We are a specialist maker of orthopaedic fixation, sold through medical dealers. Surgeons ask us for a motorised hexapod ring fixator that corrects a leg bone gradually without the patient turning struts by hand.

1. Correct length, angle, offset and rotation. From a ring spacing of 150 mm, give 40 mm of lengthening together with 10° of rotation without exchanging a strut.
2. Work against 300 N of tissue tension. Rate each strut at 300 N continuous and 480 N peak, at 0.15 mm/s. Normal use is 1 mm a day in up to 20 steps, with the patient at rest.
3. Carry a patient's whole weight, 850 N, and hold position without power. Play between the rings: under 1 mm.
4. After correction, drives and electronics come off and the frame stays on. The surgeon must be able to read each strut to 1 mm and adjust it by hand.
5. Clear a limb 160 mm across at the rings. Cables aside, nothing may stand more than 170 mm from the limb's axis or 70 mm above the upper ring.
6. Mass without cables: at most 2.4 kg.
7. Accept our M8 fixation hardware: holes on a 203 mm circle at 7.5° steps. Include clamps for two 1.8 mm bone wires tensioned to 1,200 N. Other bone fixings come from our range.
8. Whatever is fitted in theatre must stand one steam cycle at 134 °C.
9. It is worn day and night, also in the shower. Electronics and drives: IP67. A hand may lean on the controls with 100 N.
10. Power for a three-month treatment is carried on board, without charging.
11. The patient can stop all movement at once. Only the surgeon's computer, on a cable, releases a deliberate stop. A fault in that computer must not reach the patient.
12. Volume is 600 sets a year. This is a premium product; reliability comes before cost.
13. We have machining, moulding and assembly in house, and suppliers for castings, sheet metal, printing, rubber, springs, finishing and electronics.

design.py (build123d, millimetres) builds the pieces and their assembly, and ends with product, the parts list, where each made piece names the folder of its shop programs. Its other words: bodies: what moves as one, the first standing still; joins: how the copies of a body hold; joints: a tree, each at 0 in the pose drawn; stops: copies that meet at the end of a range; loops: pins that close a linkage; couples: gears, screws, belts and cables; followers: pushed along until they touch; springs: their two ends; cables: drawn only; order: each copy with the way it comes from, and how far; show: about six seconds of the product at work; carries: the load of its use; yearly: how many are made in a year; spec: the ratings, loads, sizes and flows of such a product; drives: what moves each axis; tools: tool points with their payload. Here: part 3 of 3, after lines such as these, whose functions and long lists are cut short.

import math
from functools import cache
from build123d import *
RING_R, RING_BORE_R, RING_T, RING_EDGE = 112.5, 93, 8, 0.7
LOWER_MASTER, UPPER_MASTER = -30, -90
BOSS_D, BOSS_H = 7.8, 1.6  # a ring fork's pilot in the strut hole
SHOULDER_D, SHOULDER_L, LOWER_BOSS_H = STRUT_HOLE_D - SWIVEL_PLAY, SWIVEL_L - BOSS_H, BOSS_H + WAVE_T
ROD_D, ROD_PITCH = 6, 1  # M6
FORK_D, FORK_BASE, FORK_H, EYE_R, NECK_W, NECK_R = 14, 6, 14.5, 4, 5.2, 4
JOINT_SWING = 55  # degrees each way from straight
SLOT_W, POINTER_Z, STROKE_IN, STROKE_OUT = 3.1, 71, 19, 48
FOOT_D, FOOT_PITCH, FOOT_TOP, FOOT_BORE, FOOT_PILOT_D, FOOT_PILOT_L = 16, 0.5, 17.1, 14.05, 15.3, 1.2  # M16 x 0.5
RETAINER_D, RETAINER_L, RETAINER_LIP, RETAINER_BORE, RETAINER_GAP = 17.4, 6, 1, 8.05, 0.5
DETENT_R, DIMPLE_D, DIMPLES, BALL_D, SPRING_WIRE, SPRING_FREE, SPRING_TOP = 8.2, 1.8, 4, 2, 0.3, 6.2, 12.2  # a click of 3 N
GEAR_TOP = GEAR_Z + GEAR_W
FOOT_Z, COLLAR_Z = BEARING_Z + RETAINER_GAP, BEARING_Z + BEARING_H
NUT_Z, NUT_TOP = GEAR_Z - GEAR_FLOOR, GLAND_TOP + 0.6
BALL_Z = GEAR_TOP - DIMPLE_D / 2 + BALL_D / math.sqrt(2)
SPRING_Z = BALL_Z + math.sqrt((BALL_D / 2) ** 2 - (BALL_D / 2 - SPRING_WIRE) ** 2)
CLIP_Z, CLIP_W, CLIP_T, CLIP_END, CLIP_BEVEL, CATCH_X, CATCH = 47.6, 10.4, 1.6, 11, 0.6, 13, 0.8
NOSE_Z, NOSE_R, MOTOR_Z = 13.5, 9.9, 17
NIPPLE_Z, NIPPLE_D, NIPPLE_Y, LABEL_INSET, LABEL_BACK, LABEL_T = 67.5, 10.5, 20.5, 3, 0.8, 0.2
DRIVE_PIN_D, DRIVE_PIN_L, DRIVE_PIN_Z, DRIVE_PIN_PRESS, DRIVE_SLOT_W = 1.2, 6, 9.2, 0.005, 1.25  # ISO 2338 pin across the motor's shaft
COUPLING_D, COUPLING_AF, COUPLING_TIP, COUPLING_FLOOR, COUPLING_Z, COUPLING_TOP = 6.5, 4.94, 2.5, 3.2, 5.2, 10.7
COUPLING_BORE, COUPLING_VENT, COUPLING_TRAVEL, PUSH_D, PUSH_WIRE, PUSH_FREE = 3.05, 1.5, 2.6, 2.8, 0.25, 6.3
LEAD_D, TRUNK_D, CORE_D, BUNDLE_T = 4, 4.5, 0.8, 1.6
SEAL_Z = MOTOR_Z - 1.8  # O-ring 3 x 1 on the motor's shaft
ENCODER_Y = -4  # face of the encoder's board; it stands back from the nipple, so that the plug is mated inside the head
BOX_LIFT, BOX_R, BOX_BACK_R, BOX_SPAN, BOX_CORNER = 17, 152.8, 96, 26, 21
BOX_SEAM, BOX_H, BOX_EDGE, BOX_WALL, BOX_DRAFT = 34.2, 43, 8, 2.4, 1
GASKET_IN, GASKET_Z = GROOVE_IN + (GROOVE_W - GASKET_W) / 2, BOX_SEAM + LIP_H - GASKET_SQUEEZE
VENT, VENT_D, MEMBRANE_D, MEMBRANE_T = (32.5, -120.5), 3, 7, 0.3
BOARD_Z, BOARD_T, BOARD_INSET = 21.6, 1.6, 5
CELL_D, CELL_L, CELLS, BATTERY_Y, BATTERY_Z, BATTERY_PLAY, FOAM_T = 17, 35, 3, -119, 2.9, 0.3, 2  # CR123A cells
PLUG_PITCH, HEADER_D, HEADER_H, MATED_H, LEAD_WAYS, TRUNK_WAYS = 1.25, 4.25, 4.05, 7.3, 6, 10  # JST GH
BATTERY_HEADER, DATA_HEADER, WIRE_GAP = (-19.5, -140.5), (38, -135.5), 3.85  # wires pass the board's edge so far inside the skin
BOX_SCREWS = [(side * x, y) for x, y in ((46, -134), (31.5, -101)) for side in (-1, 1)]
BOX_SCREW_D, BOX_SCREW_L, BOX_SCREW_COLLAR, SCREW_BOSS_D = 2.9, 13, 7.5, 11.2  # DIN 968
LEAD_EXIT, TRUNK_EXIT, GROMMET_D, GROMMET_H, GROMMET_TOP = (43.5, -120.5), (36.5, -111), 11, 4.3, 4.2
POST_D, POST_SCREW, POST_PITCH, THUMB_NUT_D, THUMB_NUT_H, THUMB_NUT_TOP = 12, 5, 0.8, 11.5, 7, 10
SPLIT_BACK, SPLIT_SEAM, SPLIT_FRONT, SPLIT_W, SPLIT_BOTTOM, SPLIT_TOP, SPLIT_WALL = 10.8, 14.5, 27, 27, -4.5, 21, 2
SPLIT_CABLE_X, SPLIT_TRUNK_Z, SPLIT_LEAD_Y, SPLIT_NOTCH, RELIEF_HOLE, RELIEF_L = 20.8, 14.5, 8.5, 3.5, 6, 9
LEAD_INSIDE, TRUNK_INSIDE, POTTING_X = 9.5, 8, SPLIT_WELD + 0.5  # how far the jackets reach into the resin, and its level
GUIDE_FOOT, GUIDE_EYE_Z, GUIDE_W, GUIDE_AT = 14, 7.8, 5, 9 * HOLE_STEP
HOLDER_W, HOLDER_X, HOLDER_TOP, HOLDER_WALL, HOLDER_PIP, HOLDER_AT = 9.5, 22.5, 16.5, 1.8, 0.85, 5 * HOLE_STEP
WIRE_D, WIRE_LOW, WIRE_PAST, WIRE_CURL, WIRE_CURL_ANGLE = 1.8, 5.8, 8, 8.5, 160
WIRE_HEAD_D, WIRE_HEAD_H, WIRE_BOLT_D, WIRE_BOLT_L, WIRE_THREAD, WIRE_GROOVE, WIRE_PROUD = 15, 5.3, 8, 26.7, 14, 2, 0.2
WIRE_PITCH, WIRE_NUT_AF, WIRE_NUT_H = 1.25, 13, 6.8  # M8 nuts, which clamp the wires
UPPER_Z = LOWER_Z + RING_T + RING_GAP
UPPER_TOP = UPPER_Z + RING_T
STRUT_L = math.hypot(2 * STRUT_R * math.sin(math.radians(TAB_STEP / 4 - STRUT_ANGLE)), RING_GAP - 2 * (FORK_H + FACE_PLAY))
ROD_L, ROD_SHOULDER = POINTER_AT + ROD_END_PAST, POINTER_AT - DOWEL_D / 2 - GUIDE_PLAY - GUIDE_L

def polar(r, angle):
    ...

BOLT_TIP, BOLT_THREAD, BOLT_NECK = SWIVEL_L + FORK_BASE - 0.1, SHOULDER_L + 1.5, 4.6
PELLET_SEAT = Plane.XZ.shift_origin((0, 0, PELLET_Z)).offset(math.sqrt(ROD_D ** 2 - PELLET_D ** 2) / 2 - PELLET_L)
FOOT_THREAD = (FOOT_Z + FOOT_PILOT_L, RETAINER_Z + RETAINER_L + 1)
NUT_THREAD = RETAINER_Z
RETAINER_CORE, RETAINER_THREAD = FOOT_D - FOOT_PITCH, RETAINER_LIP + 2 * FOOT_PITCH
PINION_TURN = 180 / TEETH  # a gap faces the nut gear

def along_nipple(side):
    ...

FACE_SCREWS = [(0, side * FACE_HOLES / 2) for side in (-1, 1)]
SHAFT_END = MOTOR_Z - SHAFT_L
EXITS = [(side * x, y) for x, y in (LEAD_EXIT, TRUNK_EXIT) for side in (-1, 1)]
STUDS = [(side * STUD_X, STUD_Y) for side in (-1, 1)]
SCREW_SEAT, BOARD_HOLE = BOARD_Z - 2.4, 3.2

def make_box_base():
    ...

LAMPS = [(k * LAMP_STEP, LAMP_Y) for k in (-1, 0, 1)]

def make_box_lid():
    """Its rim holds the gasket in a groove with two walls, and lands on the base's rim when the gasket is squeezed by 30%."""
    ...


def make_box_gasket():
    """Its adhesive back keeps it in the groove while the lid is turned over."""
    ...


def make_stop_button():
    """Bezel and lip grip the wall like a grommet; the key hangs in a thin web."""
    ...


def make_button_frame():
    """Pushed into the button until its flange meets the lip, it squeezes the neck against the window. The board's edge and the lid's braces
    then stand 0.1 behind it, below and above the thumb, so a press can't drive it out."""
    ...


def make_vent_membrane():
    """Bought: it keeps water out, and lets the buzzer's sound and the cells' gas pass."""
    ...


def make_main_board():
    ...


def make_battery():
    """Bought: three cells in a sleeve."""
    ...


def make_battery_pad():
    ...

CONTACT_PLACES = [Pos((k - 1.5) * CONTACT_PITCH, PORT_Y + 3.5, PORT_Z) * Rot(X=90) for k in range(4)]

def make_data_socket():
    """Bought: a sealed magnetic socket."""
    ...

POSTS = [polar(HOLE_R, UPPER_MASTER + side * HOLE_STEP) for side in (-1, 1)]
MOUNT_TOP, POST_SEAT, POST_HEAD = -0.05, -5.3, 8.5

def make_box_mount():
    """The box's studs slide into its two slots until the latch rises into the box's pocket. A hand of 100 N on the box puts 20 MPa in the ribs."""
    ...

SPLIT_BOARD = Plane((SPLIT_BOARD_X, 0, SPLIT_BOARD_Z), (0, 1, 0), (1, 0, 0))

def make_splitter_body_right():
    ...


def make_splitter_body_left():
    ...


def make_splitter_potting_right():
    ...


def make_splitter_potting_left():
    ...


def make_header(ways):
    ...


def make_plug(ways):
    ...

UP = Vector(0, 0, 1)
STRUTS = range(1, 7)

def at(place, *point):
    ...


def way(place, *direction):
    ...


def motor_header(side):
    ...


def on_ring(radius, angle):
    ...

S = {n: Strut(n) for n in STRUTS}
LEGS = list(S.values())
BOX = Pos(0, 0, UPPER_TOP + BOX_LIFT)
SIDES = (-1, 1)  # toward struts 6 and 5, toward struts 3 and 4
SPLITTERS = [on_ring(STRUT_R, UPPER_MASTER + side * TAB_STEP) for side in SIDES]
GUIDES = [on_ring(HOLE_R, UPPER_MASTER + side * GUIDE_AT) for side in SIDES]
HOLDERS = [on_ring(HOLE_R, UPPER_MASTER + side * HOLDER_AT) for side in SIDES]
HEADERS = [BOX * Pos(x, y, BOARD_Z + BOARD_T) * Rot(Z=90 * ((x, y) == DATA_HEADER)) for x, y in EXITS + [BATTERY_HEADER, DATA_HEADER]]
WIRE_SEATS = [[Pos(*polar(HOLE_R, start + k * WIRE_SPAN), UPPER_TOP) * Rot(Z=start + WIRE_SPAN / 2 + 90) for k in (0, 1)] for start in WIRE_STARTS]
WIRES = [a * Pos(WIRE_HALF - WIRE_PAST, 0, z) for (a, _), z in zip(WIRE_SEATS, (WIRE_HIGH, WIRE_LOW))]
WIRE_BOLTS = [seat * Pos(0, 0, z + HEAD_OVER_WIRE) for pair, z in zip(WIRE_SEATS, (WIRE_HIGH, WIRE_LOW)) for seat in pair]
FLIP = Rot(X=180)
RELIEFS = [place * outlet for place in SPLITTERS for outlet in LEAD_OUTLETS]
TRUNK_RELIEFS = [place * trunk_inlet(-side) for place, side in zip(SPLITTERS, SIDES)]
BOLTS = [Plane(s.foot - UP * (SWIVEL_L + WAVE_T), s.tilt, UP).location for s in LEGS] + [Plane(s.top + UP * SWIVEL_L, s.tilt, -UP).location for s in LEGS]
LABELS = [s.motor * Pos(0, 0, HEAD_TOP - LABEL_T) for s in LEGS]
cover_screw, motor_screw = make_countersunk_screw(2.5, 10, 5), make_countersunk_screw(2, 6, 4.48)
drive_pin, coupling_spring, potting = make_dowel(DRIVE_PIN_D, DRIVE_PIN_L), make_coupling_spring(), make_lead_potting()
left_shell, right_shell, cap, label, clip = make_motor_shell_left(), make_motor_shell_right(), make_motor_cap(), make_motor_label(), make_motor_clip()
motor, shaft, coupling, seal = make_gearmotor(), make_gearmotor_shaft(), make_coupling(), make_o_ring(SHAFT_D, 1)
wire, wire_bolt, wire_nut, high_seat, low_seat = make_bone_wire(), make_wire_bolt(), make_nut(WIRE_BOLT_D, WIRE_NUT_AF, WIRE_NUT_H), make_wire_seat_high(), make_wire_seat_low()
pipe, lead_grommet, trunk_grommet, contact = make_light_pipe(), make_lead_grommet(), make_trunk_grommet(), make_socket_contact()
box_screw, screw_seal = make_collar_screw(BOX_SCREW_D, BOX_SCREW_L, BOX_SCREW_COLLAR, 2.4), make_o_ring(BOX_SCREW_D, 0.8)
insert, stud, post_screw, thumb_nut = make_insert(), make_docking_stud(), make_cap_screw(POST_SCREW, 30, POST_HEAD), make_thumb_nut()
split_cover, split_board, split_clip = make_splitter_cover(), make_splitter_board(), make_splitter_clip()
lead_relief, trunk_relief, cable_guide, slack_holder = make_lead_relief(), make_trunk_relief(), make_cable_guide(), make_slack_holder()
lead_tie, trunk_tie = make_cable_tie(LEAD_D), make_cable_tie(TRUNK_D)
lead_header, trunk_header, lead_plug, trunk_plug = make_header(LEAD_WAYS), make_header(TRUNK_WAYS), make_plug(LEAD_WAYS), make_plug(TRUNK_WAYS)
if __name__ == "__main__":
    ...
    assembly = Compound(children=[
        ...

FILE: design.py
        LABELS[0] * label,  # Red label-1
        LABELS[1] * label,  # Orange label-1
        LABELS[2] * label,  # Yellow label-1
        LABELS[3] * label,  # Green label-1
        LABELS[4] * label,  # Blue label-1
        LABELS[5] * label,  # Violet label-1
        *[s.motor * Pos(0, 0, CLIP_Z + CLIP_W / 2) * clip for s in LEGS],  # Motor clip
        *[s.motor * Pos(0, 0, MOTOR_Z) * Rot(Z=90 - 90 * s.side) * motor for s in LEGS],  # Gearmotor
        *[s.motor * Pos(0, 0, MOTOR_Z) * Rot(Z=PINION_TURN) * shaft for s in LEGS],  # Gearmotor shaft
        *[s.motor * motor_header(s.side) * lead_header for s in LEGS],  # Motor header
        *[s.motor * motor_header(s.side) * lead_plug for s in LEGS],  # Motor plug
        *[s.motor * Pos(x, y, NOSE_Z + 0.06) * FLIP * motor_screw for x, y in FACE_SCREWS for s in LEGS],  # Motor screw
        *[s.motor * Pos(0, 0, SEAL_Z) * seal for s in LEGS],  # Shaft seal
        *[s.motor * Rot(Z=PINION_TURN) * coupling for s in LEGS],  # Coupling
        *[s.motor * Pos(0, 0, COUPLING_FLOOR) * coupling_spring for s in LEGS],  # Coupling spring
        *[s.motor * Rot(Z=PINION_TURN) * Pos(0, DRIVE_PIN_L / 2, DRIVE_PIN_Z) * Rot(X=90) * drive_pin for s in LEGS],  # Drive pin
        *[s.motor * along_nipple(s.side) * potting for s in LEGS],  # Lead potting
        *[place * wire for place in WIRES],  # Bone wire
        *[place * wire_bolt for place in WIRE_BOLTS],  # Wire bolt
        *[place * high_seat for place in WIRE_SEATS[0]],  # Wire seat high
        *[place * low_seat for place in WIRE_SEATS[1]],  # Wire seat low
        *[place * Pos(0, 0, -RING_T - WIRE_NUT_H) * wire_nut for pair in WIRE_SEATS for place in pair],  # Wire nut
        BOX * make_box_mount(),  # Box mount-1
        *[BOX * Pos(x, y, POST_SEAT) * post_screw for x, y in POSTS],  # Post screw
        *[Pos(x, y, UPPER_Z) * FLIP * thumb_nut for x, y in POSTS],  # Thumb nut
        BOX * make_box_base(),  # Box base-1
        BOX * make_box_lid(),  # Box lid-1
        BOX * Pos(0, 0, GASKET_Z) * make_box_gasket(),  # Box gasket-1
        BOX * make_stop_button(),  # Stop button-1
        BOX * make_button_frame(),  # Button frame-1
        BOX * Pos(*VENT, BOX_WALL) * make_vent_membrane(),  # Vent membrane-1
        BOX * make_data_socket(),  # Data socket-1
        *[BOX * place * contact for place in CONTACT_PLACES],  # Socket contact
        *[BOX * Pos(x, y) * pipe for x, y in LAMPS],  # Light pipe
        *[BOX * Pos(x, y) * lead_grommet for x, y in EXITS[:2]],  # Lead grommet
        *[BOX * Pos(x, y) * trunk_grommet for x, y in EXITS[2:]],  # Trunk grommet
        *[BOX * Pos(x, y, GROMMET_TOP) * lead_tie for x, y in EXITS[:2]],  # Lead tie
        *[BOX * Pos(x, y, GROMMET_TOP) * trunk_tie for x, y in EXITS[2:]],  # Trunk tie
        BOX * Pos(0, 0, BOARD_Z) * make_main_board(),  # Main board-1
        *[place * lead_header for place in HEADERS[:2]],  # Lead header
        *[place * lead_plug for place in HEADERS[:2]],  # Lead plug
        *[place * trunk_header for place in HEADERS[2:4]],  # Trunk header
        *[place * trunk_plug for place in HEADERS[2:4]],  # Trunk plug
        HEADERS[4] * make_header(2),  # Battery header-1
        HEADERS[4] * make_plug(2),  # Battery plug-1
        HEADERS[5] * make_header(4),  # Data header-1
        HEADERS[5] * make_plug(4),  # Data plug-1
        BOX * Pos(0, BATTERY_Y, BATTERY_Z) * make_battery(),  # Battery-1
        BOX * Pos(0, BATTERY_Y, BOARD_Z - FOAM_T) * make_battery_pad(),  # Battery pad-1
        *[BOX * Pos(x, y, SCREW_SEAT) * FLIP * box_screw for x, y in BOX_SCREWS],  # Box screw
        *[BOX * Pos(x, y, SCREW_SEAT + 0.31) * screw_seal for x, y in BOX_SCREWS],  # Screw seal
        *[BOX * Pos(x, y) * FLIP * insert for x, y in STUDS],  # Stud insert
        *[BOX * Pos(x, y) * FLIP * stud for x, y in STUDS],  # Docking stud
        *[place * split_clip for place in SPLITTERS],  # Splitter clip
        *[place * split_cover for place in SPLITTERS],  # Splitter cover
        *[place * SPLIT_BOARD.location * split_board for place in SPLITTERS],  # Splitter board
        SPLITTERS[0] * make_splitter_body_right(),  # Splitter body right-1
        SPLITTERS[1] * make_splitter_body_left(),  # Splitter body left-1
        SPLITTERS[0] * make_splitter_potting_right(),  # Splitter potting right-1
        SPLITTERS[1] * make_splitter_potting_left(),  # Splitter potting left-1
        *[place * lead_relief for place in RELIEFS],  # Lead relief
        *[place * trunk_relief for place in TRUNK_RELIEFS],  # Trunk relief
        *[place * cable_guide for place in GUIDES],  # Cable guide
        *[place * slack_holder for place in HOLDERS],  # Slack holder
    ])


# ---------------------------------------------------------------- the product

def made(name, material, finish, **more):
    return {name: {"folder": name.lower().replace(" ", "_"), "material": material, "finish": finish, **more}}


def thread(male, d, pitch, start, end):
    return {"male": male, "d": d, "pitch": pitch, "from": list(start), "to": list(end)}


def each(name, count):
    return [f"{name}-{k}" for k in range(1, count + 1)]


WHITE, GREY, DARK = "#ececec plastic", "#c4c4c4 plastic", "#37342f plastic"
STEEL, BLACK, ANODISED = "stainless steel", "blackened steel", "#1b1b1d anodised"
COLOURS = {"Red": "#a5141e", "Orange": "#d4761a", "Yellow": "#e2c21c", "Green": "#5fa838", "Blue": "#4f6fb8",
           "Violet": "#74469a"}
GEARMOTOR = "DC gear motor 16 mm, 9 V 1.1 W, planetary 690:1, 0.5 N m at 9 rpm, with encoder and cross-drilled shaft"
THRUST_BEARING = "stainless thrust ball bearing F8-14M, 8 x 14 x 4, packed with PFPE grease"
FORK_STEEL = "stainless steel 316"  # passivated; its black is a hard carbon coat, which keeps pins and ears from galling
BOLT_STEEL = "stainless steel 316"  # cold-drawn bar, which yields at 450 MPa as an A4-70 bolt does
BEARING_PLASTIC = "acetal (POM)"  # medical copolymer, which bears the steam that sterilises a strut for its one use
UPPER_FORK_THREAD, LOWER_FORK_THREAD, ROD_FORK_THREAD = ([thread(False, ROD_D, ROD_PITCH, (0, 0, -boss), (0, 0, FORK_BASE))]
                                                         for boss in (BOSS_H, LOWER_BOSS_H, 0))
SOCKET = "magnetic socket, 4 contacts, 5 V 0.5 A, sealed"
PLUGS = {"Motor": LEAD_WAYS, "Lead": LEAD_WAYS, "Trunk": TRUNK_WAYS, "Battery": 2, "Data": 4}

PIECES = {
    **made("Ring", "aluminium 7075-T6", ANODISED),
    **made("Strut bolt", BOLT_STEEL, STEEL, threads=[thread(True, ROD_D, ROD_PITCH, (0, 0, BOLT_THREAD), (0, 0, BOLT_TIP))]),
    **made("Large pin fork", FORK_STEEL, BLACK, threads=UPPER_FORK_THREAD),
    **made("Small pin fork", FORK_STEEL, BLACK, threads=LOWER_FORK_THREAD),
    **made("Rod fork", FORK_STEEL, BLACK, threads=ROD_FORK_THREAD),
    **made("Joint block", FORK_STEEL, BLACK),
    **made("Large pin", FORK_STEEL, BLACK),
    **made("Rod", "stainless steel 316", BLACK, threads=[thread(True, ROD_D, ROD_PITCH, (0, 0, 0), (0, 0, ROD_SHOULDER))]),
    **made("Pointer pin", BOLT_STEEL, STEEL),
    **made("Rod guide", BEARING_PLASTIC, "dark grey plastic"),
    **made("Strut tube", "aluminium 7075-T6", ANODISED, threads=[thread(True, FOOT_D, FOOT_PITCH, *[(0, 0, z) for z in FOOT_THREAD])]),
    **made("Drive nut", "phosphor bronze", "bronze", threads=[thread(False, ROD_D, ROD_PITCH, (0, 0, NUT_THREAD), (0, 0, NUT_TOP))]),
    **made("Nut retainer", "stainless steel 303", STEEL, threads=[thread(False, FOOT_D, FOOT_PITCH, (0, 0, RETAINER_THREAD), (0, 0, RETAINER_L))]),
    **made("Nut gear", "phosphor bronze", "bronze"),
    **made("Pinion", "stainless steel 303", STEEL),
    **made("Pinion bush", BEARING_PLASTIC, "black plastic"),
    **made("Detent spring", "stainless steel 304", STEEL),
    **made("Gear housing left", "PPSU", DARK),
    **made("Gear housing right", "PPSU", DARK),
    **made("Gear cover", "stainless steel 316", BLACK),
    **made("Motor shell left", "PC-ABS", WHITE),
    **made("Motor shell right", "PC-ABS", WHITE),
    **made("Motor cap", "PC-ABS", WHITE),
    **{f"{name} label": {"folder": "motor_label", "material": "PET", "finish": f"{colour} plastic"} for name, colour in COLOURS.items()},
    **made("Motor clip", "PBT-GF30", DARK, flexible=True),

    **made("Coupling", "stainless steel 303", STEEL),
    **made("Coupling spring", "stainless steel 304", STEEL),
    **made("Wire bolt", BOLT_STEEL, STEEL, threads=[thread(True, WIRE_BOLT_D, WIRE_PITCH, (0, 0, WIRE_THREAD - WIRE_BOLT_L), (0, 0, -WIRE_BOLT_L))]),
    **made("Wire seat high", "stainless steel 316", STEEL),
    **made("Wire seat low", "stainless steel 316", STEEL),
    **made("Box mount", "PBT-GF30", GREY),
    **made("Thumb nut", "acetal (POM)", GREY, threads=[thread(False, POST_SCREW, POST_PITCH, (0, 0, 0), (0, 0, THUMB_NUT_TOP))]),
    **made("Box base", "PC-ABS", WHITE),
    **made("Box lid", "PC-ABS", WHITE),
    **made("Box gasket", "foam", "grey rubber"),  # closed-cell silicone foam
    **made("Stop button", "silicone", "#6b737b rubber"),
    **made("Button frame", "PC-ABS", WHITE),
    **made("Light pipe", "PC", "clear"),
    **made("Lead grommet", "TPE", "#a8a8a8 rubber"),
    **made("Trunk grommet", "TPE", "#a8a8a8 rubber"),
    **made("Main board", "FR4", "green plastic"),
    **made("Battery pad", "foam", "black rubber"),
    **made("Splitter clip", "acetal (POM)", WHITE),
    **made("Splitter cover", "PC-ABS", WHITE),
    **made("Splitter board", "FR4", "green plastic"),
    **made("Splitter body right", "PC-ABS", WHITE),
    **made("Splitter body left", "PC-ABS", WHITE),
    **made("Lead relief", "TPE", "#3c3c3c rubber"),
    **made("Trunk relief", "TPE", "#3c3c3c rubber"),
    **made("Cable guide", "acetal (POM)", WHITE),
    **made("Slack holder", "acetal (POM)", WHITE),
    "Fork pin": {"bought": "ISO2338 3x14", "finish": STEEL, "material": "stainless steel 316"},
    "Tube pin": {"bought": "ISO2338 3x12", "finish": STEEL, "material": "stainless steel 316"},
    "Lock nut": {"bought": "ISO4035 M6", "finish": BLACK, "material": "stainless steel 316"},
    "Lock pellet": {"bought": "polyamide thread-locking pellet 2 x 2.5", "finish": WHITE, "material": "PA6", "grams": 0.01},
    "Nut seal": {"bought": "ORING 8x1", "material": "rubber EPDM"},
    "Wave washer": {"bought": "DIN137 M8", "finish": STEEL},
    "Thrust bearing": {"bought": THRUST_BEARING, "finish": STEEL, "material": "stainless steel 420", "grams": 1.5},
    "Thrust race": {"bought": THRUST_BEARING, "finish": STEEL, "material": "stainless steel 420", "grams": 0.9},
    "Detent ball": {"bought": "BALL 2", "finish": STEEL, "material": "stainless steel 316"},
    "Cover screw": {"bought": "countersunk thread-forming screw 2.5 x 10, A4", "finish": STEEL, "material": "stainless steel 316", "grams": 0.4,
                    "threads": [thread(True, 2.5, -1.1, (0, 0, -1.25), (0, 0, -10))]},
    "Gearmotor": {"bought": GEARMOTOR, "finish": "steel", "grams": 38, "threads": [thread(False, 2, 0.4, (x, y, 0), (x, y, 3.5)) for x, y in FACE_SCREWS]},
    "Gearmotor shaft": {"bought": GEARMOTOR, "finish": "steel", "grams": 1},
    "Motor screw": {"bought": "ISO10642 M2x6", "finish": STEEL},
    "Shaft seal": {"bought": "ORING 3x1", "material": "rubber EPDM"},
    "Drive pin": {"bought": "ISO2338 1.2x6", "finish": STEEL},
    **{name: {"bought": "polyurethane potting resin, medical grade", "finish": WHITE, "material": "TPU", "grams": grams}
       for name, grams in (("Lead potting", 0.1), ("Splitter potting right", 4.5), ("Splitter potting left", 4.5))},
    "Bone wire": {"bought": "Kirschner wire 1.8 with trocar point, cold-worked 316LVM to ISO 5838-3", "finish": STEEL, "material": "stainless steel 316",
                  "grams": 5.4},
    "Wire nut": {"bought": "ISO4032 M8", "finish": STEEL},
    "Post screw": {"bought": "ISO4762 M5x30", "finish": STEEL},
    "Data socket": {"bought": SOCKET, "finish": "black plastic", "grams": 1.5},
    "Socket contact": {"bought": SOCKET, "finish": "gold", "grams": 0.05},
    "Battery": {"bought": "battery pack 3 x CR123A primary lithium, 9 V 1.5 Ah, with PTC protection", "finish": "#2c4a8c plastic", "grams": 54},
    **{f"{name} header": {"bought": f"connector JST BM{ways:02}B-GHS-TBT, 1 A", "finish": "#e6dfc8 plastic", "grams": 0.3} for name, ways in PLUGS.items()},
    **{f"{name} plug": {"bought": f"latching plug JST GHR-{ways:02}V-S, 1 A", "finish": WHITE, "grams": 0.2} for name, ways in PLUGS.items()},
    "Vent membrane": {"bought": "acoustic vent membrane on an adhesive polyester ring, 7 mm, IP68", "finish": WHITE, "material": "PET", "grams": 0.02},
    **{f"{name} tie": {"bought": "cable tie 2.5 x 100", "finish": WHITE, "material": "PA6", "grams": 0.1} for name in ("Lead", "Trunk")},
    "Box screw": {"bought": "collar-head tapping screw DIN 968, 2.9 x 13, A4", "finish": STEEL, "material": "stainless steel 316", "grams": 1,
                  "threads": [thread(True, BOX_SCREW_D, -1.1, (0, 0, 0), (0, 0, -BOX_SCREW_L))]},
    "Screw seal": {"bought": "ORING 2.9x0.8", "material": "rubber EPDM"},
    "Stud insert": {"bought": "INSERT M3x4"},
    "Docking stud": {"bought": "low-head shoulder screw 4 x 4, M3, A4", "finish": STEEL, "material": "stainless steel 316", "grams": 0.9,
                     "threads": [thread(True, 3, 0.5, (0, 0, 0), (0, 0, -4))]},
}

BODIES, JOINTS, JOINS, LOOPS, COUPLES, STOPS, FOLLOWERS, SPRINGS, DRIVES, ORDER = {"lower ring": ["Ring-1"]}, [], [], [], [], [], [], [], [], []
# A newton of thrust takes 0.63 N mm at the greased thread (friction 0.15) or 1.11 at a dry one (0.3), and 0.05 at the bearings; the nut's two seals
# take 30 N mm, and the spur pair passes on 88%. With 50 N mm for detent and shaft seal, 300 N take 315 to 480 N mm. The motor gives 500 for good, and
# 565 where its bridge limits the current: 620 N greased, 365 N dry. The thread locks itself down to a friction of 0.05, and the detent holds it besides.
MOTOR_TORQUE, THRUST, PEAK_THRUST, FEED = 500, 300, 480, 0.15  # N mm, N, N, mm/s


def hinge(name, on, moves, point, axis, **more):
    JOINTS.append({"name": name, "type": "hinge", "on": on, "moves": moves, "at": list(point), "axis": list(axis), **more})


def swing(bent):
    """The range of a universal joint's pin that stands bent by so much. It has no stop of its own: the forks meet at 62 degrees or more."""
    return [round(end - bent, 1) for end in (-JOINT_SWING, JOINT_SWING)]


def put(copies, direction, travel, **more):
    return {"put": [copies] if isinstance(copies, str) else copies, "from": list(direction), "travel": travel, **more}


for (n, s), colour in zip(S.items(), COLOURS):
    def c(name, row=0):
        return f"{name}-{n + 6 * row}"

    hand = f"{'left' if s.side < 0 else 'right'}-{(n + 1) // 2}"
    shell_copy, housing_copy, label_copy = f"Motor shell {hand}", f"Gear housing {hand}", f"{colour} label-1"
    motor_unit = [shell_copy, c("Motor cap"), label_copy, c("Gearmotor"), c("Motor header"), c("Motor plug"), c("Motor screw"), c("Motor screw", 1),
                  c("Shaft seal"), c("Lead potting")]
    lower_bearing, upper_bearing = ([c("Thrust bearing", k), c("Thrust race", k)] for k in (0, 1))
    BODIES |= {
        f"lower fork {n}": [c("Small pin fork"), c("Strut bolt"), c("Lock pellet"), c("Wave washer")],
        f"lower block {n}": [c("Joint block"), c("Large pin"), c("Fork pin")],
        f"rod {n}": [c("Rod"), c("Rod fork"), c("Lock nut"), c("Rod guide"), c("Pointer pin")],
        f"tube {n}": [c("Strut tube"), c("Nut retainer"), lower_bearing[0], upper_bearing[0], c("Nut seal"), c("Nut seal", 1), housing_copy, c("Gear cover"),
                      c("Cover screw"), c("Cover screw", 1), c("Pinion bush"), c("Pinion bush", 1), c("Detent spring"), c("Motor clip"), *motor_unit],
        f"nut {n}": [c("Drive nut"), c("Nut gear"), lower_bearing[1], upper_bearing[1]],
        f"pinion {n}": [c("Pinion"), c("Gearmotor shaft"), c("Drive pin"), c("Coupling spring")],
        f"coupling {n}": [c("Coupling")],
        f"ball {n}": [c("Detent ball")],
        f"upper block {n}": [c("Joint block", 1), c("Large pin", 1), c("Tube pin")],
        f"upper fork {n}": [c("Large pin fork"), c("Strut bolt", 1), c("Lock pellet", 1)],
    }
    hinge(f"lower swivel {n}", "lower ring", f"lower fork {n}", s.foot, UP, holds_by=[c("Wave washer"), "Ring-1"])
    hinge(f"lower tilt {n}", f"lower fork {n}", f"lower block {n}", s.low, s.tilt, range=swing(s.tilted))
    hinge(f"lower lean {n}", f"lower block {n}", f"rod {n}", s.low, s.lean, range=swing(s.leaning))
    JOINTS.append({"name": f"strut {n}", "type": "slide", "on": f"rod {n}", "moves": f"tube {n}", "at": at(s.drive, 0, 0, POINTER_Z),
                   "axis": list(s.along), "range": [-STROKE_IN, STROKE_OUT]})
    hinge(f"nut {n}", f"tube {n}", f"nut {n}", at(s.drive, 0, 0, COLLAR_Z), s.along)
    hinge(f"motor {n}", f"tube {n}", f"pinion {n}", at(s.motor, 0, 0, GEAR_TOP), s.along)
    JOINTS.append({"name": f"detent {n}", "type": "slide", "on": f"tube {n}", "moves": f"ball {n}", "at": at(s.motor, DETENT_R, 0, BALL_Z),
                   "axis": list(s.along), "range": [0, 0.6]})
    JOINTS.append({"name": f"coupling {n}", "type": "slide", "on": f"pinion {n}", "moves": f"coupling {n}", "at": at(s.motor, 0, 0, DRIVE_PIN_Z),
                   "axis": list(s.along), "range": [0, COUPLING_TRAVEL]})
    hinge(f"upper lean {n}", f"tube {n}", f"upper block {n}", s.high, s.lean, range=swing(-s.leaning))
    hinge(f"upper tilt {n}", f"upper block {n}", f"upper fork {n}", s.high, s.tilt, range=swing(-s.tilted))
    if n == 1:
        hinge("upper swivel 1", "upper fork 1", "upper ring", s.top, UP)
    else:
        # One swivel, listed at both ends of the bolt's shoulder
        LOOPS += [{"between": [f"upper fork {n}", "upper ring"], "at": list(s.top + UP * z), "axis": list(UP)} for z in (BOSS_H + 0.5, RING_T - 1)]
    COUPLES += [{"follows": f"nut {n}", "drive": f"strut {n}", "ratio": 360 / ROD_PITCH, "between": [c("Drive nut"), c("Rod")]},
                {"follows": f"motor {n}", "drive": f"nut {n}", "ratio": -1, "between": [c("Pinion"), c("Nut gear")]}]
    STOPS += [{"joint": f"strut {n}", "at": end, "between": [c("Pointer pin"), c("Strut tube")]} for end in (-STROKE_IN, STROKE_OUT)]
    STOPS += [{"joint": f"coupling {n}", "at": end, "between": [c("Coupling"), c("Drive pin")]} for end in (0, COUPLING_TRAVEL)]
    FOLLOWERS.append({"joint": f"detent {n}", "between": [c("Detent ball"), c("Pinion")], "toward": -1})
    SPRINGS.append({"copy": c("Detent spring"), "from": [f"ball {n}", at(s.motor, DETENT_R, 0, SPRING_Z)],
                    "to": [f"tube {n}", at(s.motor, DETENT_R, 0, SPRING_TOP)]})
    SPRINGS.append({"copy": c("Coupling spring"), "from": [f"coupling {n}", at(s.motor, 0, 0, COUPLING_FLOOR)],
                    "to": [f"pinion {n}", at(s.motor, 0, 0, SHAFT_END)]})
    DRIVES.append({"joint": f"strut {n}", "by": [c("Gearmotor"), c("Gearmotor shaft")], "rated": THRUST, "peak": PEAK_THRUST, "speed": FEED, "brake": False})
    JOINS += [[c("Fork pin"), c("Joint block"), "press"], [c("Tube pin"), c("Joint block", 1), "press"], [c("Pointer pin"), c("Rod"), "press"],
              [c("Nut gear"), c("Drive nut"), "press"], [c("Pinion bush"), housing_copy, "press"], [c("Pinion bush", 1), c("Gear cover"), "press"],
              [c("Motor cap"), shell_copy, "weld"], [label_copy, c("Motor cap"), "glue"], [c("Motor clip"), housing_copy, "snap"],
              [c("Motor header"), c("Gearmotor"), "solder"], [c("Motor plug"), c("Motor header"), "snap"],
              [c("Drive pin"), c("Gearmotor shaft"), "press"], [c("Lead potting"), shell_copy, "glue"],
              *[[c("Lock pellet", k), c("Strut bolt", k), "press"] for k in (0, 1)],
              [c("Nut retainer"), c("Strut tube"), "glue"],  # thread locker keeps the preload
              *[[c("Motor screw", k), shell_copy, "glue"] for k in (0, 1)]]  # sealant locks them and shuts their holes

    up, down = s.along, -s.along
    ORDER += [
        {"group": f"screw {n}", "steps": [
            {"put": [c("Drive nut")]}, put(lower_bearing, down, 12), put(c("Nut seal"), down, 12), put(c("Nut retainer"), down, 12),
            put(c("Nut gear"), down, 10), put(upper_bearing, up, 10), put(c("Nut seal", 1), up, 10), put(c("Rod"), down, 80), put(c("Rod guide"), up, 15)]},
        {"group": f"cover {n}", "steps": [{"put": [c("Gear cover")]}, put(c("Pinion bush", 1), up, 10)]},
        {"group": f"strut {n}", "steps": [
            {"put": [c("Strut tube")]}, put(f"@screw {n}", down, 75), put(c("Pointer pin"), s.lean, 20),
            put(housing_copy, up, 125), put(c("Pinion bush"), down, 15), put(c("Detent spring"), down, 15), put(c("Detent ball"), down, 15),
            put(c("Pinion"), down, 15), put(f"@cover {n}", down, 40), put([c("Cover screw"), c("Cover screw", 1)], down, 15),
            put(c("Lock nut"), down, 15), put(c("Rod fork"), down, 15), put(c("Joint block"), down, 15), put(c("Large pin"), way(s.lower_pin, 0, 0, 1), 20),
            put(c("Small pin fork"), -UP, 20), put(c("Fork pin"), s.tilt, 20), put(c("Joint block", 1), up, 15), put(c("Large pin fork"), UP, 20),
            put(c("Large pin", 1), way(s.upper_pin, 0, 0, 1), 20), put(c("Tube pin"), s.lean, 20)]},
        {"group": f"gearmotor {n}", "steps": [
            {"put": [c("Gearmotor"), c("Gearmotor shaft")]}, put(c("Motor header"), s.lean * s.side, 10)]},
        # The gearmotor fills the head's opening, so it goes in before the lead. The lead's crimped cores are fed through the nipple and out of the
        # open head into their plug; as the lead is drawn back, the plug sinks in front of its header, and is pushed home
        {"group": f"motor {n}", "steps": [
            {"put": [shell_copy]}, put(c("Shaft seal"), up, 65), put(f"@gearmotor {n}", up, 70),
            put([c("Motor screw"), c("Motor screw", 1)], down, 15), {"put": [c("Motor plug")], "path": [list(s.lean * s.side * 3), list(up * 15)]},
            put(c("Coupling spring"), down, 15), put(c("Coupling"), down, 15),
            put(c("Drive pin"), way(s.motor * Rot(Z=PINION_TURN), 0, 1, 0), 15), {"put": [c("Lead potting")], "in_place": "poured"},
            put(c("Motor cap"), up, 10), put(label_copy, up, 5)]},
    ]

WIRE_SETS = [[f"Bone wire-{k + 1}", *[f"Wire bolt-{2 * k + j}" for j in (1, 2)], *each(f"Wire seat {height}", 2)] for k, height in enumerate(("high", "low"))]
SPLITTER_BODIES, SPLITTER_POTTINGS = ([f"Splitter {kind} {hand}-1" for hand in ("right", "left")] for kind in ("body", "potting"))
BOARD_HEADERS, BOARD_PLUGS = ([*each(f"Lead {kind}", 2), *each(f"Trunk {kind}", 2), f"Battery {kind}-1", f"Data {kind}-1"] for kind in ("header", "plug"))
TIES = each("Lead tie", 2) + each("Trunk tie", 2)
BODIES["upper ring"] = [
    "Button frame-1", "Vent membrane-1", *TIES, *SPLITTER_POTTINGS,
    *BOARD_HEADERS, *BOARD_PLUGS, *each("Slack holder", 2), "Ring-2", *WIRE_SETS[0], *WIRE_SETS[1], *each("Wire nut", 4), "Box mount-1",
    *each("Post screw", 2), *each("Thumb nut", 2), "Box base-1", "Box lid-1", "Box gasket-1", "Stop button-1", "Data socket-1",
    *each("Socket contact", 4), *each("Light pipe", 3), *each("Lead grommet", 2), *each("Trunk grommet", 2), "Main board-1", "Battery-1",
    "Battery pad-1", *each("Box screw", 4), *each("Screw seal", 4), *each("Stud insert", 2), *each("Docking stud", 2), *SPLITTER_BODIES,
    *each("Lead relief", 4),
    *[copy for name in ("Splitter clip", "Splitter cover", "Splitter board", "Trunk relief", "Cable guide") for copy in each(name, 2)]]
JOINS += [["Stop button-1", "Box base-1", "snap"], ["Data socket-1", "Box base-1", "glue"], ["Box base-1", "Box mount-1", "snap"],
          ["Battery pad-1", "Battery-1", "glue"], *[[copy, "Box lid-1", "glue"] for copy in each("Light pipe", 3)],
          ["Button frame-1", "Stop button-1", "press"], ["Box gasket-1", "Box lid-1", "glue"], ["Vent membrane-1", "Box base-1", "glue"],
          *[[copy, "Box base-1", "press"] for copy in each("Stud insert", 2)],  # knurled and melted in
          *[[*pair, "glue"] for pair in zip(each("Docking stud", 2), each("Stud insert", 2))],  # thread locker
          *[[copy, "Box base-1", "snap"] for copy in each("Lead grommet", 2) + each("Trunk grommet", 2)],
          *[[copy, "Ring-2", "snap"] for copy in (*each("Splitter clip", 2), *each("Cable guide", 2), *each("Slack holder", 2))],
          *[[copy, "Main board-1", "solder"] for copy in BOARD_HEADERS], *[[*pair, "snap"] for pair in zip(BOARD_PLUGS, BOARD_HEADERS)]]
ORDER.append({"group": "board", "steps": [{"put": ["Main board-1"]}, put(BOARD_HEADERS, UP, 10)]})
ORDER.append({"group": "lid", "steps": [{"put": ["Box lid-1"]}, put(each("Light pipe", 3), -UP, 25), put("Box gasket-1", -UP, 15)]})
# Each cable comes with its grommet and plug on. Its cores loop round the board's edge, so every plug is mated from above once the board is in
ORDER.append({"group": "box", "steps": [
    {"put": ["Box base-1"]}, put(each("Stud insert", 2), -UP, 10), put(each("Docking stud", 2), -UP, 10),
    put(each("Lead grommet", 2) + each("Trunk grommet", 2), -UP, 10), put(TIES, UP, 40), put("Vent membrane-1", UP, 40),
    put("Stop button-1", (0, -1, 0), 10), put("Button frame-1", (0, 1, 0), 6),
    put(["Data socket-1", *each("Socket contact", 4)], (0, -1, 0), 20), put("Battery-1", UP, 40), put("Battery pad-1", UP, 25), put("@board", UP, 25),
    put(BOARD_PLUGS, UP, 15), put("@lid", UP, 20), put(each("Screw seal", 4), -UP, 25), put(each("Box screw", 4), -UP, 40)]})
for k, (place, side, body, resin) in enumerate(zip(SPLITTERS, SIDES, SPLITTER_BODIES, SPLITTER_POTTINGS), 1):
    reliefs, inward = [f"Lead relief-{2 * k - 1}", f"Lead relief-{2 * k}"], way(place, -1, 0, 0)
    JOINS += [[f"Splitter cover-{k}", body, "weld"], [resin, body, "glue"], [f"Splitter cover-{k}", f"Splitter clip-{k}", "snap"],
              *[[copy, body, "snap"] for copy in (*reliefs, f"Trunk relief-{k}")]]
    ORDER.append({"group": f"splitter {k}", "steps": [{"put": [body]}, put(reliefs, -UP, 15), put(f"Trunk relief-{k}", way(place, 0, -side, 0), 15),
                                                      put(f"Splitter board-{k}", inward, 10), {"put": [resin], "in_place": "poured"},
                                                      put(f"Splitter cover-{k}", inward, 10)]})
# The surgeon slides the bolts onto each wire while it is straight
for k, (wire_copy, *fittings) in enumerate(WIRE_SETS, 1):
    ORDER.append({"group": f"wire {k}", "steps": [{"put": [wire_copy]}, {"put": fittings[:2], "along": wire_copy}, put(fittings[2:], -UP, 30)]})
for k, place in enumerate(BOLTS, 1):
    washer = [put(f"Wave washer-{k}", UP, 20)] if k in STRUTS else []
    ORDER.append({"group": f"bolt {k}", "steps": [{"put": [f"Strut bolt-{k}"]}, put(f"Lock pellet-{k}", way(place * PELLET_SEAT.location, 0, 0, 1), 10), *washer]})
ORDER += [{"put": ["Ring-1"]}, *[step for n in STRUTS for step in (put(f"@strut {n}", UP, 20), put(f"@bolt {n}", -UP, 20))],
          put("Ring-2", UP, 20), *[put(f"@bolt {n + 6}", UP, 20) for n in STRUTS], put("@wire 2", UP, 30), put("@wire 1", UP, 30),
          put(each("Wire nut", 4), -UP, 12), put("Box mount-1", UP, 20), put(each("Post screw", 2), UP, 40), put(each("Thumb nut", 2), -UP, 12),
          {"put": ["@box"], "path": [[0, -8, 0], [0, 0, 30]]},
          put(each("Splitter clip", 2), UP, 20), put("@splitter 1", UP, 30), put("@splitter 2", UP, 30), put(each("Cable guide", 2), UP, 20),
          *[put(f"Slack holder-{k}", way(place, 1, 0, 0), 25) for k, place in enumerate(HOLDERS, 1)],
          *[step for n, s in S.items() for step in ({"put": [f"@motor {n}"], "path": [list(s.along * 16), list(s.out * 30)]},
                                                    put(f"Motor clip-{n}", s.out, 30))]]


def cable(d, stations):
    """Stations are (body, point) or (body, point, direction); a missing direction follows the neighbours."""
    through = []
    for k, (body, point, *direction) in enumerate(stations):
        if not direction:
            before, here, after = (Vector(stations[j][1]) for j in (k - 1, k, k + 1))
            direction = [((here - before).normalized() + (after - here).normalized()).normalized()]
        through.append([body, list(point), list(direction[0])])
    return {"d": d, "finish": "#7c7c7c rubber", "through": through}


# The free loop of each motor's lead, as it hangs
LEAD_LOOPS = {1: [(-42, -117, 156), (-50, -84, 110), (-64, -82, 94), (-80, -97, 98), (-72, -114, 120)],
              2: [(45, -119, 158), (52, -101, 124), (73, -67, 78), (98, -69, 85), (83, -95, 116)],
              3: [(129, 59, 136), (147, 46, 115), (157, 12, 68), (129, -26, 92), (129, -13, 121)],
              4: [(114, 78, 140), (105, 93, 108), (82, 121, 78), (70, 144, 99), (63, 130, 119)],
              5: [(-111, 79, 139), (-109, 102, 118), (-88, 121, 85), (-58, 140, 91), (-59, 130, 120)],
              6: [(-127, 61, 141), (-144, 52, 116), (-146, 29, 83), (-141, -23, 105), (-137, -17, 122)]}
# The trunk's way: radius, degrees from the box, and height over the ring
TRUNK_WAY = [(116, 23, 2.5), (116, 31, 3.5), (116.5, HOLDER_AT, 4.6), (117, HOLDER_AT + 6, -5.5), (118, HOLDER_AT, -16.5),
             (119.5, HOLDER_AT - 6.5, -3), (120, HOLDER_AT, 11), (113, 50, 10)]
TRUNK_SWEEP = [(110, 83, 9), (128, 97, 12)]
JACKET_END = GROMMET_TOP + 4


def lead(n):
    s, top = S[n], "upper ring"
    if n < 3:
        start = [(top, at(BOX, *EXITS[n - 1], z), -UP) for z in (JACKET_END, -GROMMET_H)]
    else:
        place, y = SPLITTERS[n < 5], (1 if n in (4, 6) else -1) * SPLIT_LEAD_Y
        start = [(top, at(place, SPLIT_CABLE_X, y, z), -UP) for z in (SPLIT_BOTTOM + LEAD_INSIDE, SPLIT_BOTTOM - RELIEF_L)]
    loop = [(top if k < 2 else f"tube {n}", point) for k, point in enumerate(LEAD_LOOPS[n])]
    return cable(LEAD_D, start + loop + [(f"tube {n}", at(s.motor, 0, s.side * y, NIPPLE_Z), s.lean * -s.side) for y in (NIPPLE_Y, ENCODER_Y + MATED_H)])


def trunk(k):
    side, top = SIDES[k], "upper ring"
    over = lambda stations: [(top, at(on_ring(r, UPPER_MASTER + side * a), 0, 0, z)) for r, a, z in stations]
    return cable(TRUNK_D, [(top, at(BOX, *EXITS[2 + k], z), -UP) for z in (JACKET_END, -GROMMET_H)] + over(TRUNK_WAY) +
                 [(top, at(GUIDES[k], 0, 0, GUIDE_EYE_Z), way(GUIDES[k], 0, side, 0))] + over(TRUNK_SWEEP) +
                 [(top, at(TRUNK_RELIEFS[k], 0, 0, z), way(TRUNK_RELIEFS[k], 0, 0, 1)) for z in (-RELIEF_L, TRUNK_INSIDE)])


def round_the_edge(d, stations, edge, header, pin, colour):
    """Wires in the box: from their stations up past the board's edge at (x, y), and in a loop down into a plug."""
    top, plug = "upper ring", Vector(at(header, pin * PLUG_PITCH, 0, MATED_H))
    rise = Vector(at(BOX, *edge, BOARD_Z + BOARD_T + MATED_H - 2))
    crest = (rise + plug) / 2 + UP * ((plug - rise).length / 2)
    loop = [(top, at(BOX, *edge, BOARD_Z - 0.5), UP), (top, rise, UP), (top, crest), (top, plug, -UP)]
    return {**cable(d, [(top, at(BOX, *point), *heading) for point, *heading in stations] + loop), "finish": f"{colour} rubber"}


def bundle(k):
    """A cable's bared cores, laid flat in two layers, which go to the nearest side wall."""
    (x, y), side = EXITS[k], SIDES[k % 2]
    outward = Vector(*polar(1, 90 - side * (90 - BOX_SPAN)))
    edge = Vector(x, y) - outward * (outward.dot(Vector(x, y)) + WIRE_GAP)
    return round_the_edge(BUNDLE_T, [((x, y, JACKET_END), UP), (((x + edge.X) / 2, (y + edge.Y) / 2, (JACKET_END + BOARD_Z) / 2),)], (edge.X, edge.Y),
                          HEADERS[k], 0, "grey")


def front_edge(x):
    return x, -math.sqrt((BOX_R - WIRE_GAP) ** 2 - x ** 2)


def battery_core(k, colour):
    x = BATTERY_HEADER[0] + (k - 0.5) * PLUG_PITCH
    return round_the_edge(CORE_D, [((x, BATTERY_Y - CELL_L / 2, 11), (0, -1, 0)), ((x, -143.5, 13),)], front_edge(x), HEADERS[4], k - 0.5, colour)


def data_core(k, colour):
    x, y, z = CONTACT_PLACES[k].position
    height, edge = z + 2.7 - 0.9 * k, DATA_HEADER[0] - 5 + k
    return round_the_edge(CORE_D, [((x, y, z), (0.6, 0.8, 0)), ((x + 4, -138, height),), ((13.5 + k, -139, height + 0.4),), ((edge - 6, -142, height + 3),)],
                          front_edge(edge), HEADERS[5], k - 1.5, colour)


def correction(lift, turn=0, tilt=0, lean=0, shift=0):
    """What each strut must travel to bring the upper ring there."""
    centre = Pos(0, 0, UPPER_Z)
    place = Pos(shift, 0, lift) * centre * Rot(tilt, lean, turn) * centre.inverse()
    return {f"strut {n}": round(((place * Pos(s.high)).position - s.low).length - STRUT_L, 2) for n, s in S.items()}


product = {
    "name": "Motorised hexapod ring fixator",
    "yearly": 600,
    "pieces": PIECES,
    "bodies": BODIES,
    "joins": JOINS,
    "joints": JOINTS,
    "stops": STOPS,
    "loops": LOOPS,
    "couples": COUPLES,
    "followers": FOLLOWERS,
    "springs": SPRINGS,
    "drives": DRIVES,
    "tools": [{"on": "Ring-2", "at": [0, 0, UPPER_TOP + WIRE_LOW], "payload_kg": 30}],
    # Rails: BATT, 9 V from the battery pack through a 0.75 A fuse; MOTOR, 9 V from BATT through the run latch's transistor and a shunt, 0.14 A at most,
    #   as one motor runs at a time; 3V3, 3.3 V 60 mA from the regulator; ENCODER, 3.3 V 30 mA, on only during a move; VBUS, the computer's 5 V,
    #   which stays on its own side of the optocouplers. MOTOR and ENCODER each have a soft start.
    # Motors 1 and 2: driver U2, by their own six-core leads. Motors 6 and 5: U3, motors 3 and 4: U4, each pair by a ten-core trunk and a splitter.
    #   Each bridge and each contact bears 1 A; a motor takes 0.12 A, and its bridge holds it to 0.14 A. The screws lock themselves: no brakes.
    # Encoders: two signals each, by the same cables, to the controller U1; they count on from the scale readings that the surgeon enters and checks
    #   at each visit. Motor current, a rough guide to the strut's force: the shunt's voltage, to U1.
    # Stop button: it presses SW1, which clears the run latch U6, and so cuts MOTOR, at once; after a mere knock U1 may go on. Held for 1.1 s, it clears
    #   the stop latch U11 too. That wakes U1 and holds U6 clear until the surgeon's computer, while it is plugged in, has U1 set U11 again;
    #   neither a charger nor U1 alone can. The 1 s watchdog clears U6 alone.
    # Data socket: it takes a USB cable with a serial bridge in its plug. Its four wires reach U1 only through the 5 kV optocouplers U12 to U14,
    #   across a gap of 4 mm in all copper.
    "cables": [*[lead(n) for n in STRUTS], *[trunk(k) for k in (0, 1)], *[bundle(k) for k in range(len(EXITS))],
               *[battery_core(k, colour) for k, colour in enumerate(("red", "black"))],
               *[data_core(k, colour) for k, colour in enumerate(("red", "white", "green", "black"))]],
    "order": ORDER,
    "show": [{"move": correction(40), "seconds": 1.6}, {"move": correction(40, turn=12), "seconds": 1.1}, {"move": correction(26, tilt=10), "seconds": 1.1},
             {"move": correction(24, lean=-10, shift=-12), "seconds": 1.1}, {"move": correction(0), "seconds": 1.3}],
    "carries": [{"on": ["Ring-2"], "newtons": 850}],  # a patient's whole weight
    "spec": {"grams": 2100,
             "volts": 9,
             "ip": 67,
             "loads": [{"on": "Box lid-1", "newtons": 100, "way": [0, 0, -1], "at": at(BOX, 0, BOX_EDGE - BOX_R, BOX_H)}],  # a hand leans on the box
             "work": [{"drive": "motor 1", "by": "motor", "out": "strut 1", "travel": STROKE_IN + STROKE_OUT, "newtons": THRUST, "rated": MOTOR_TORQUE}]},
}
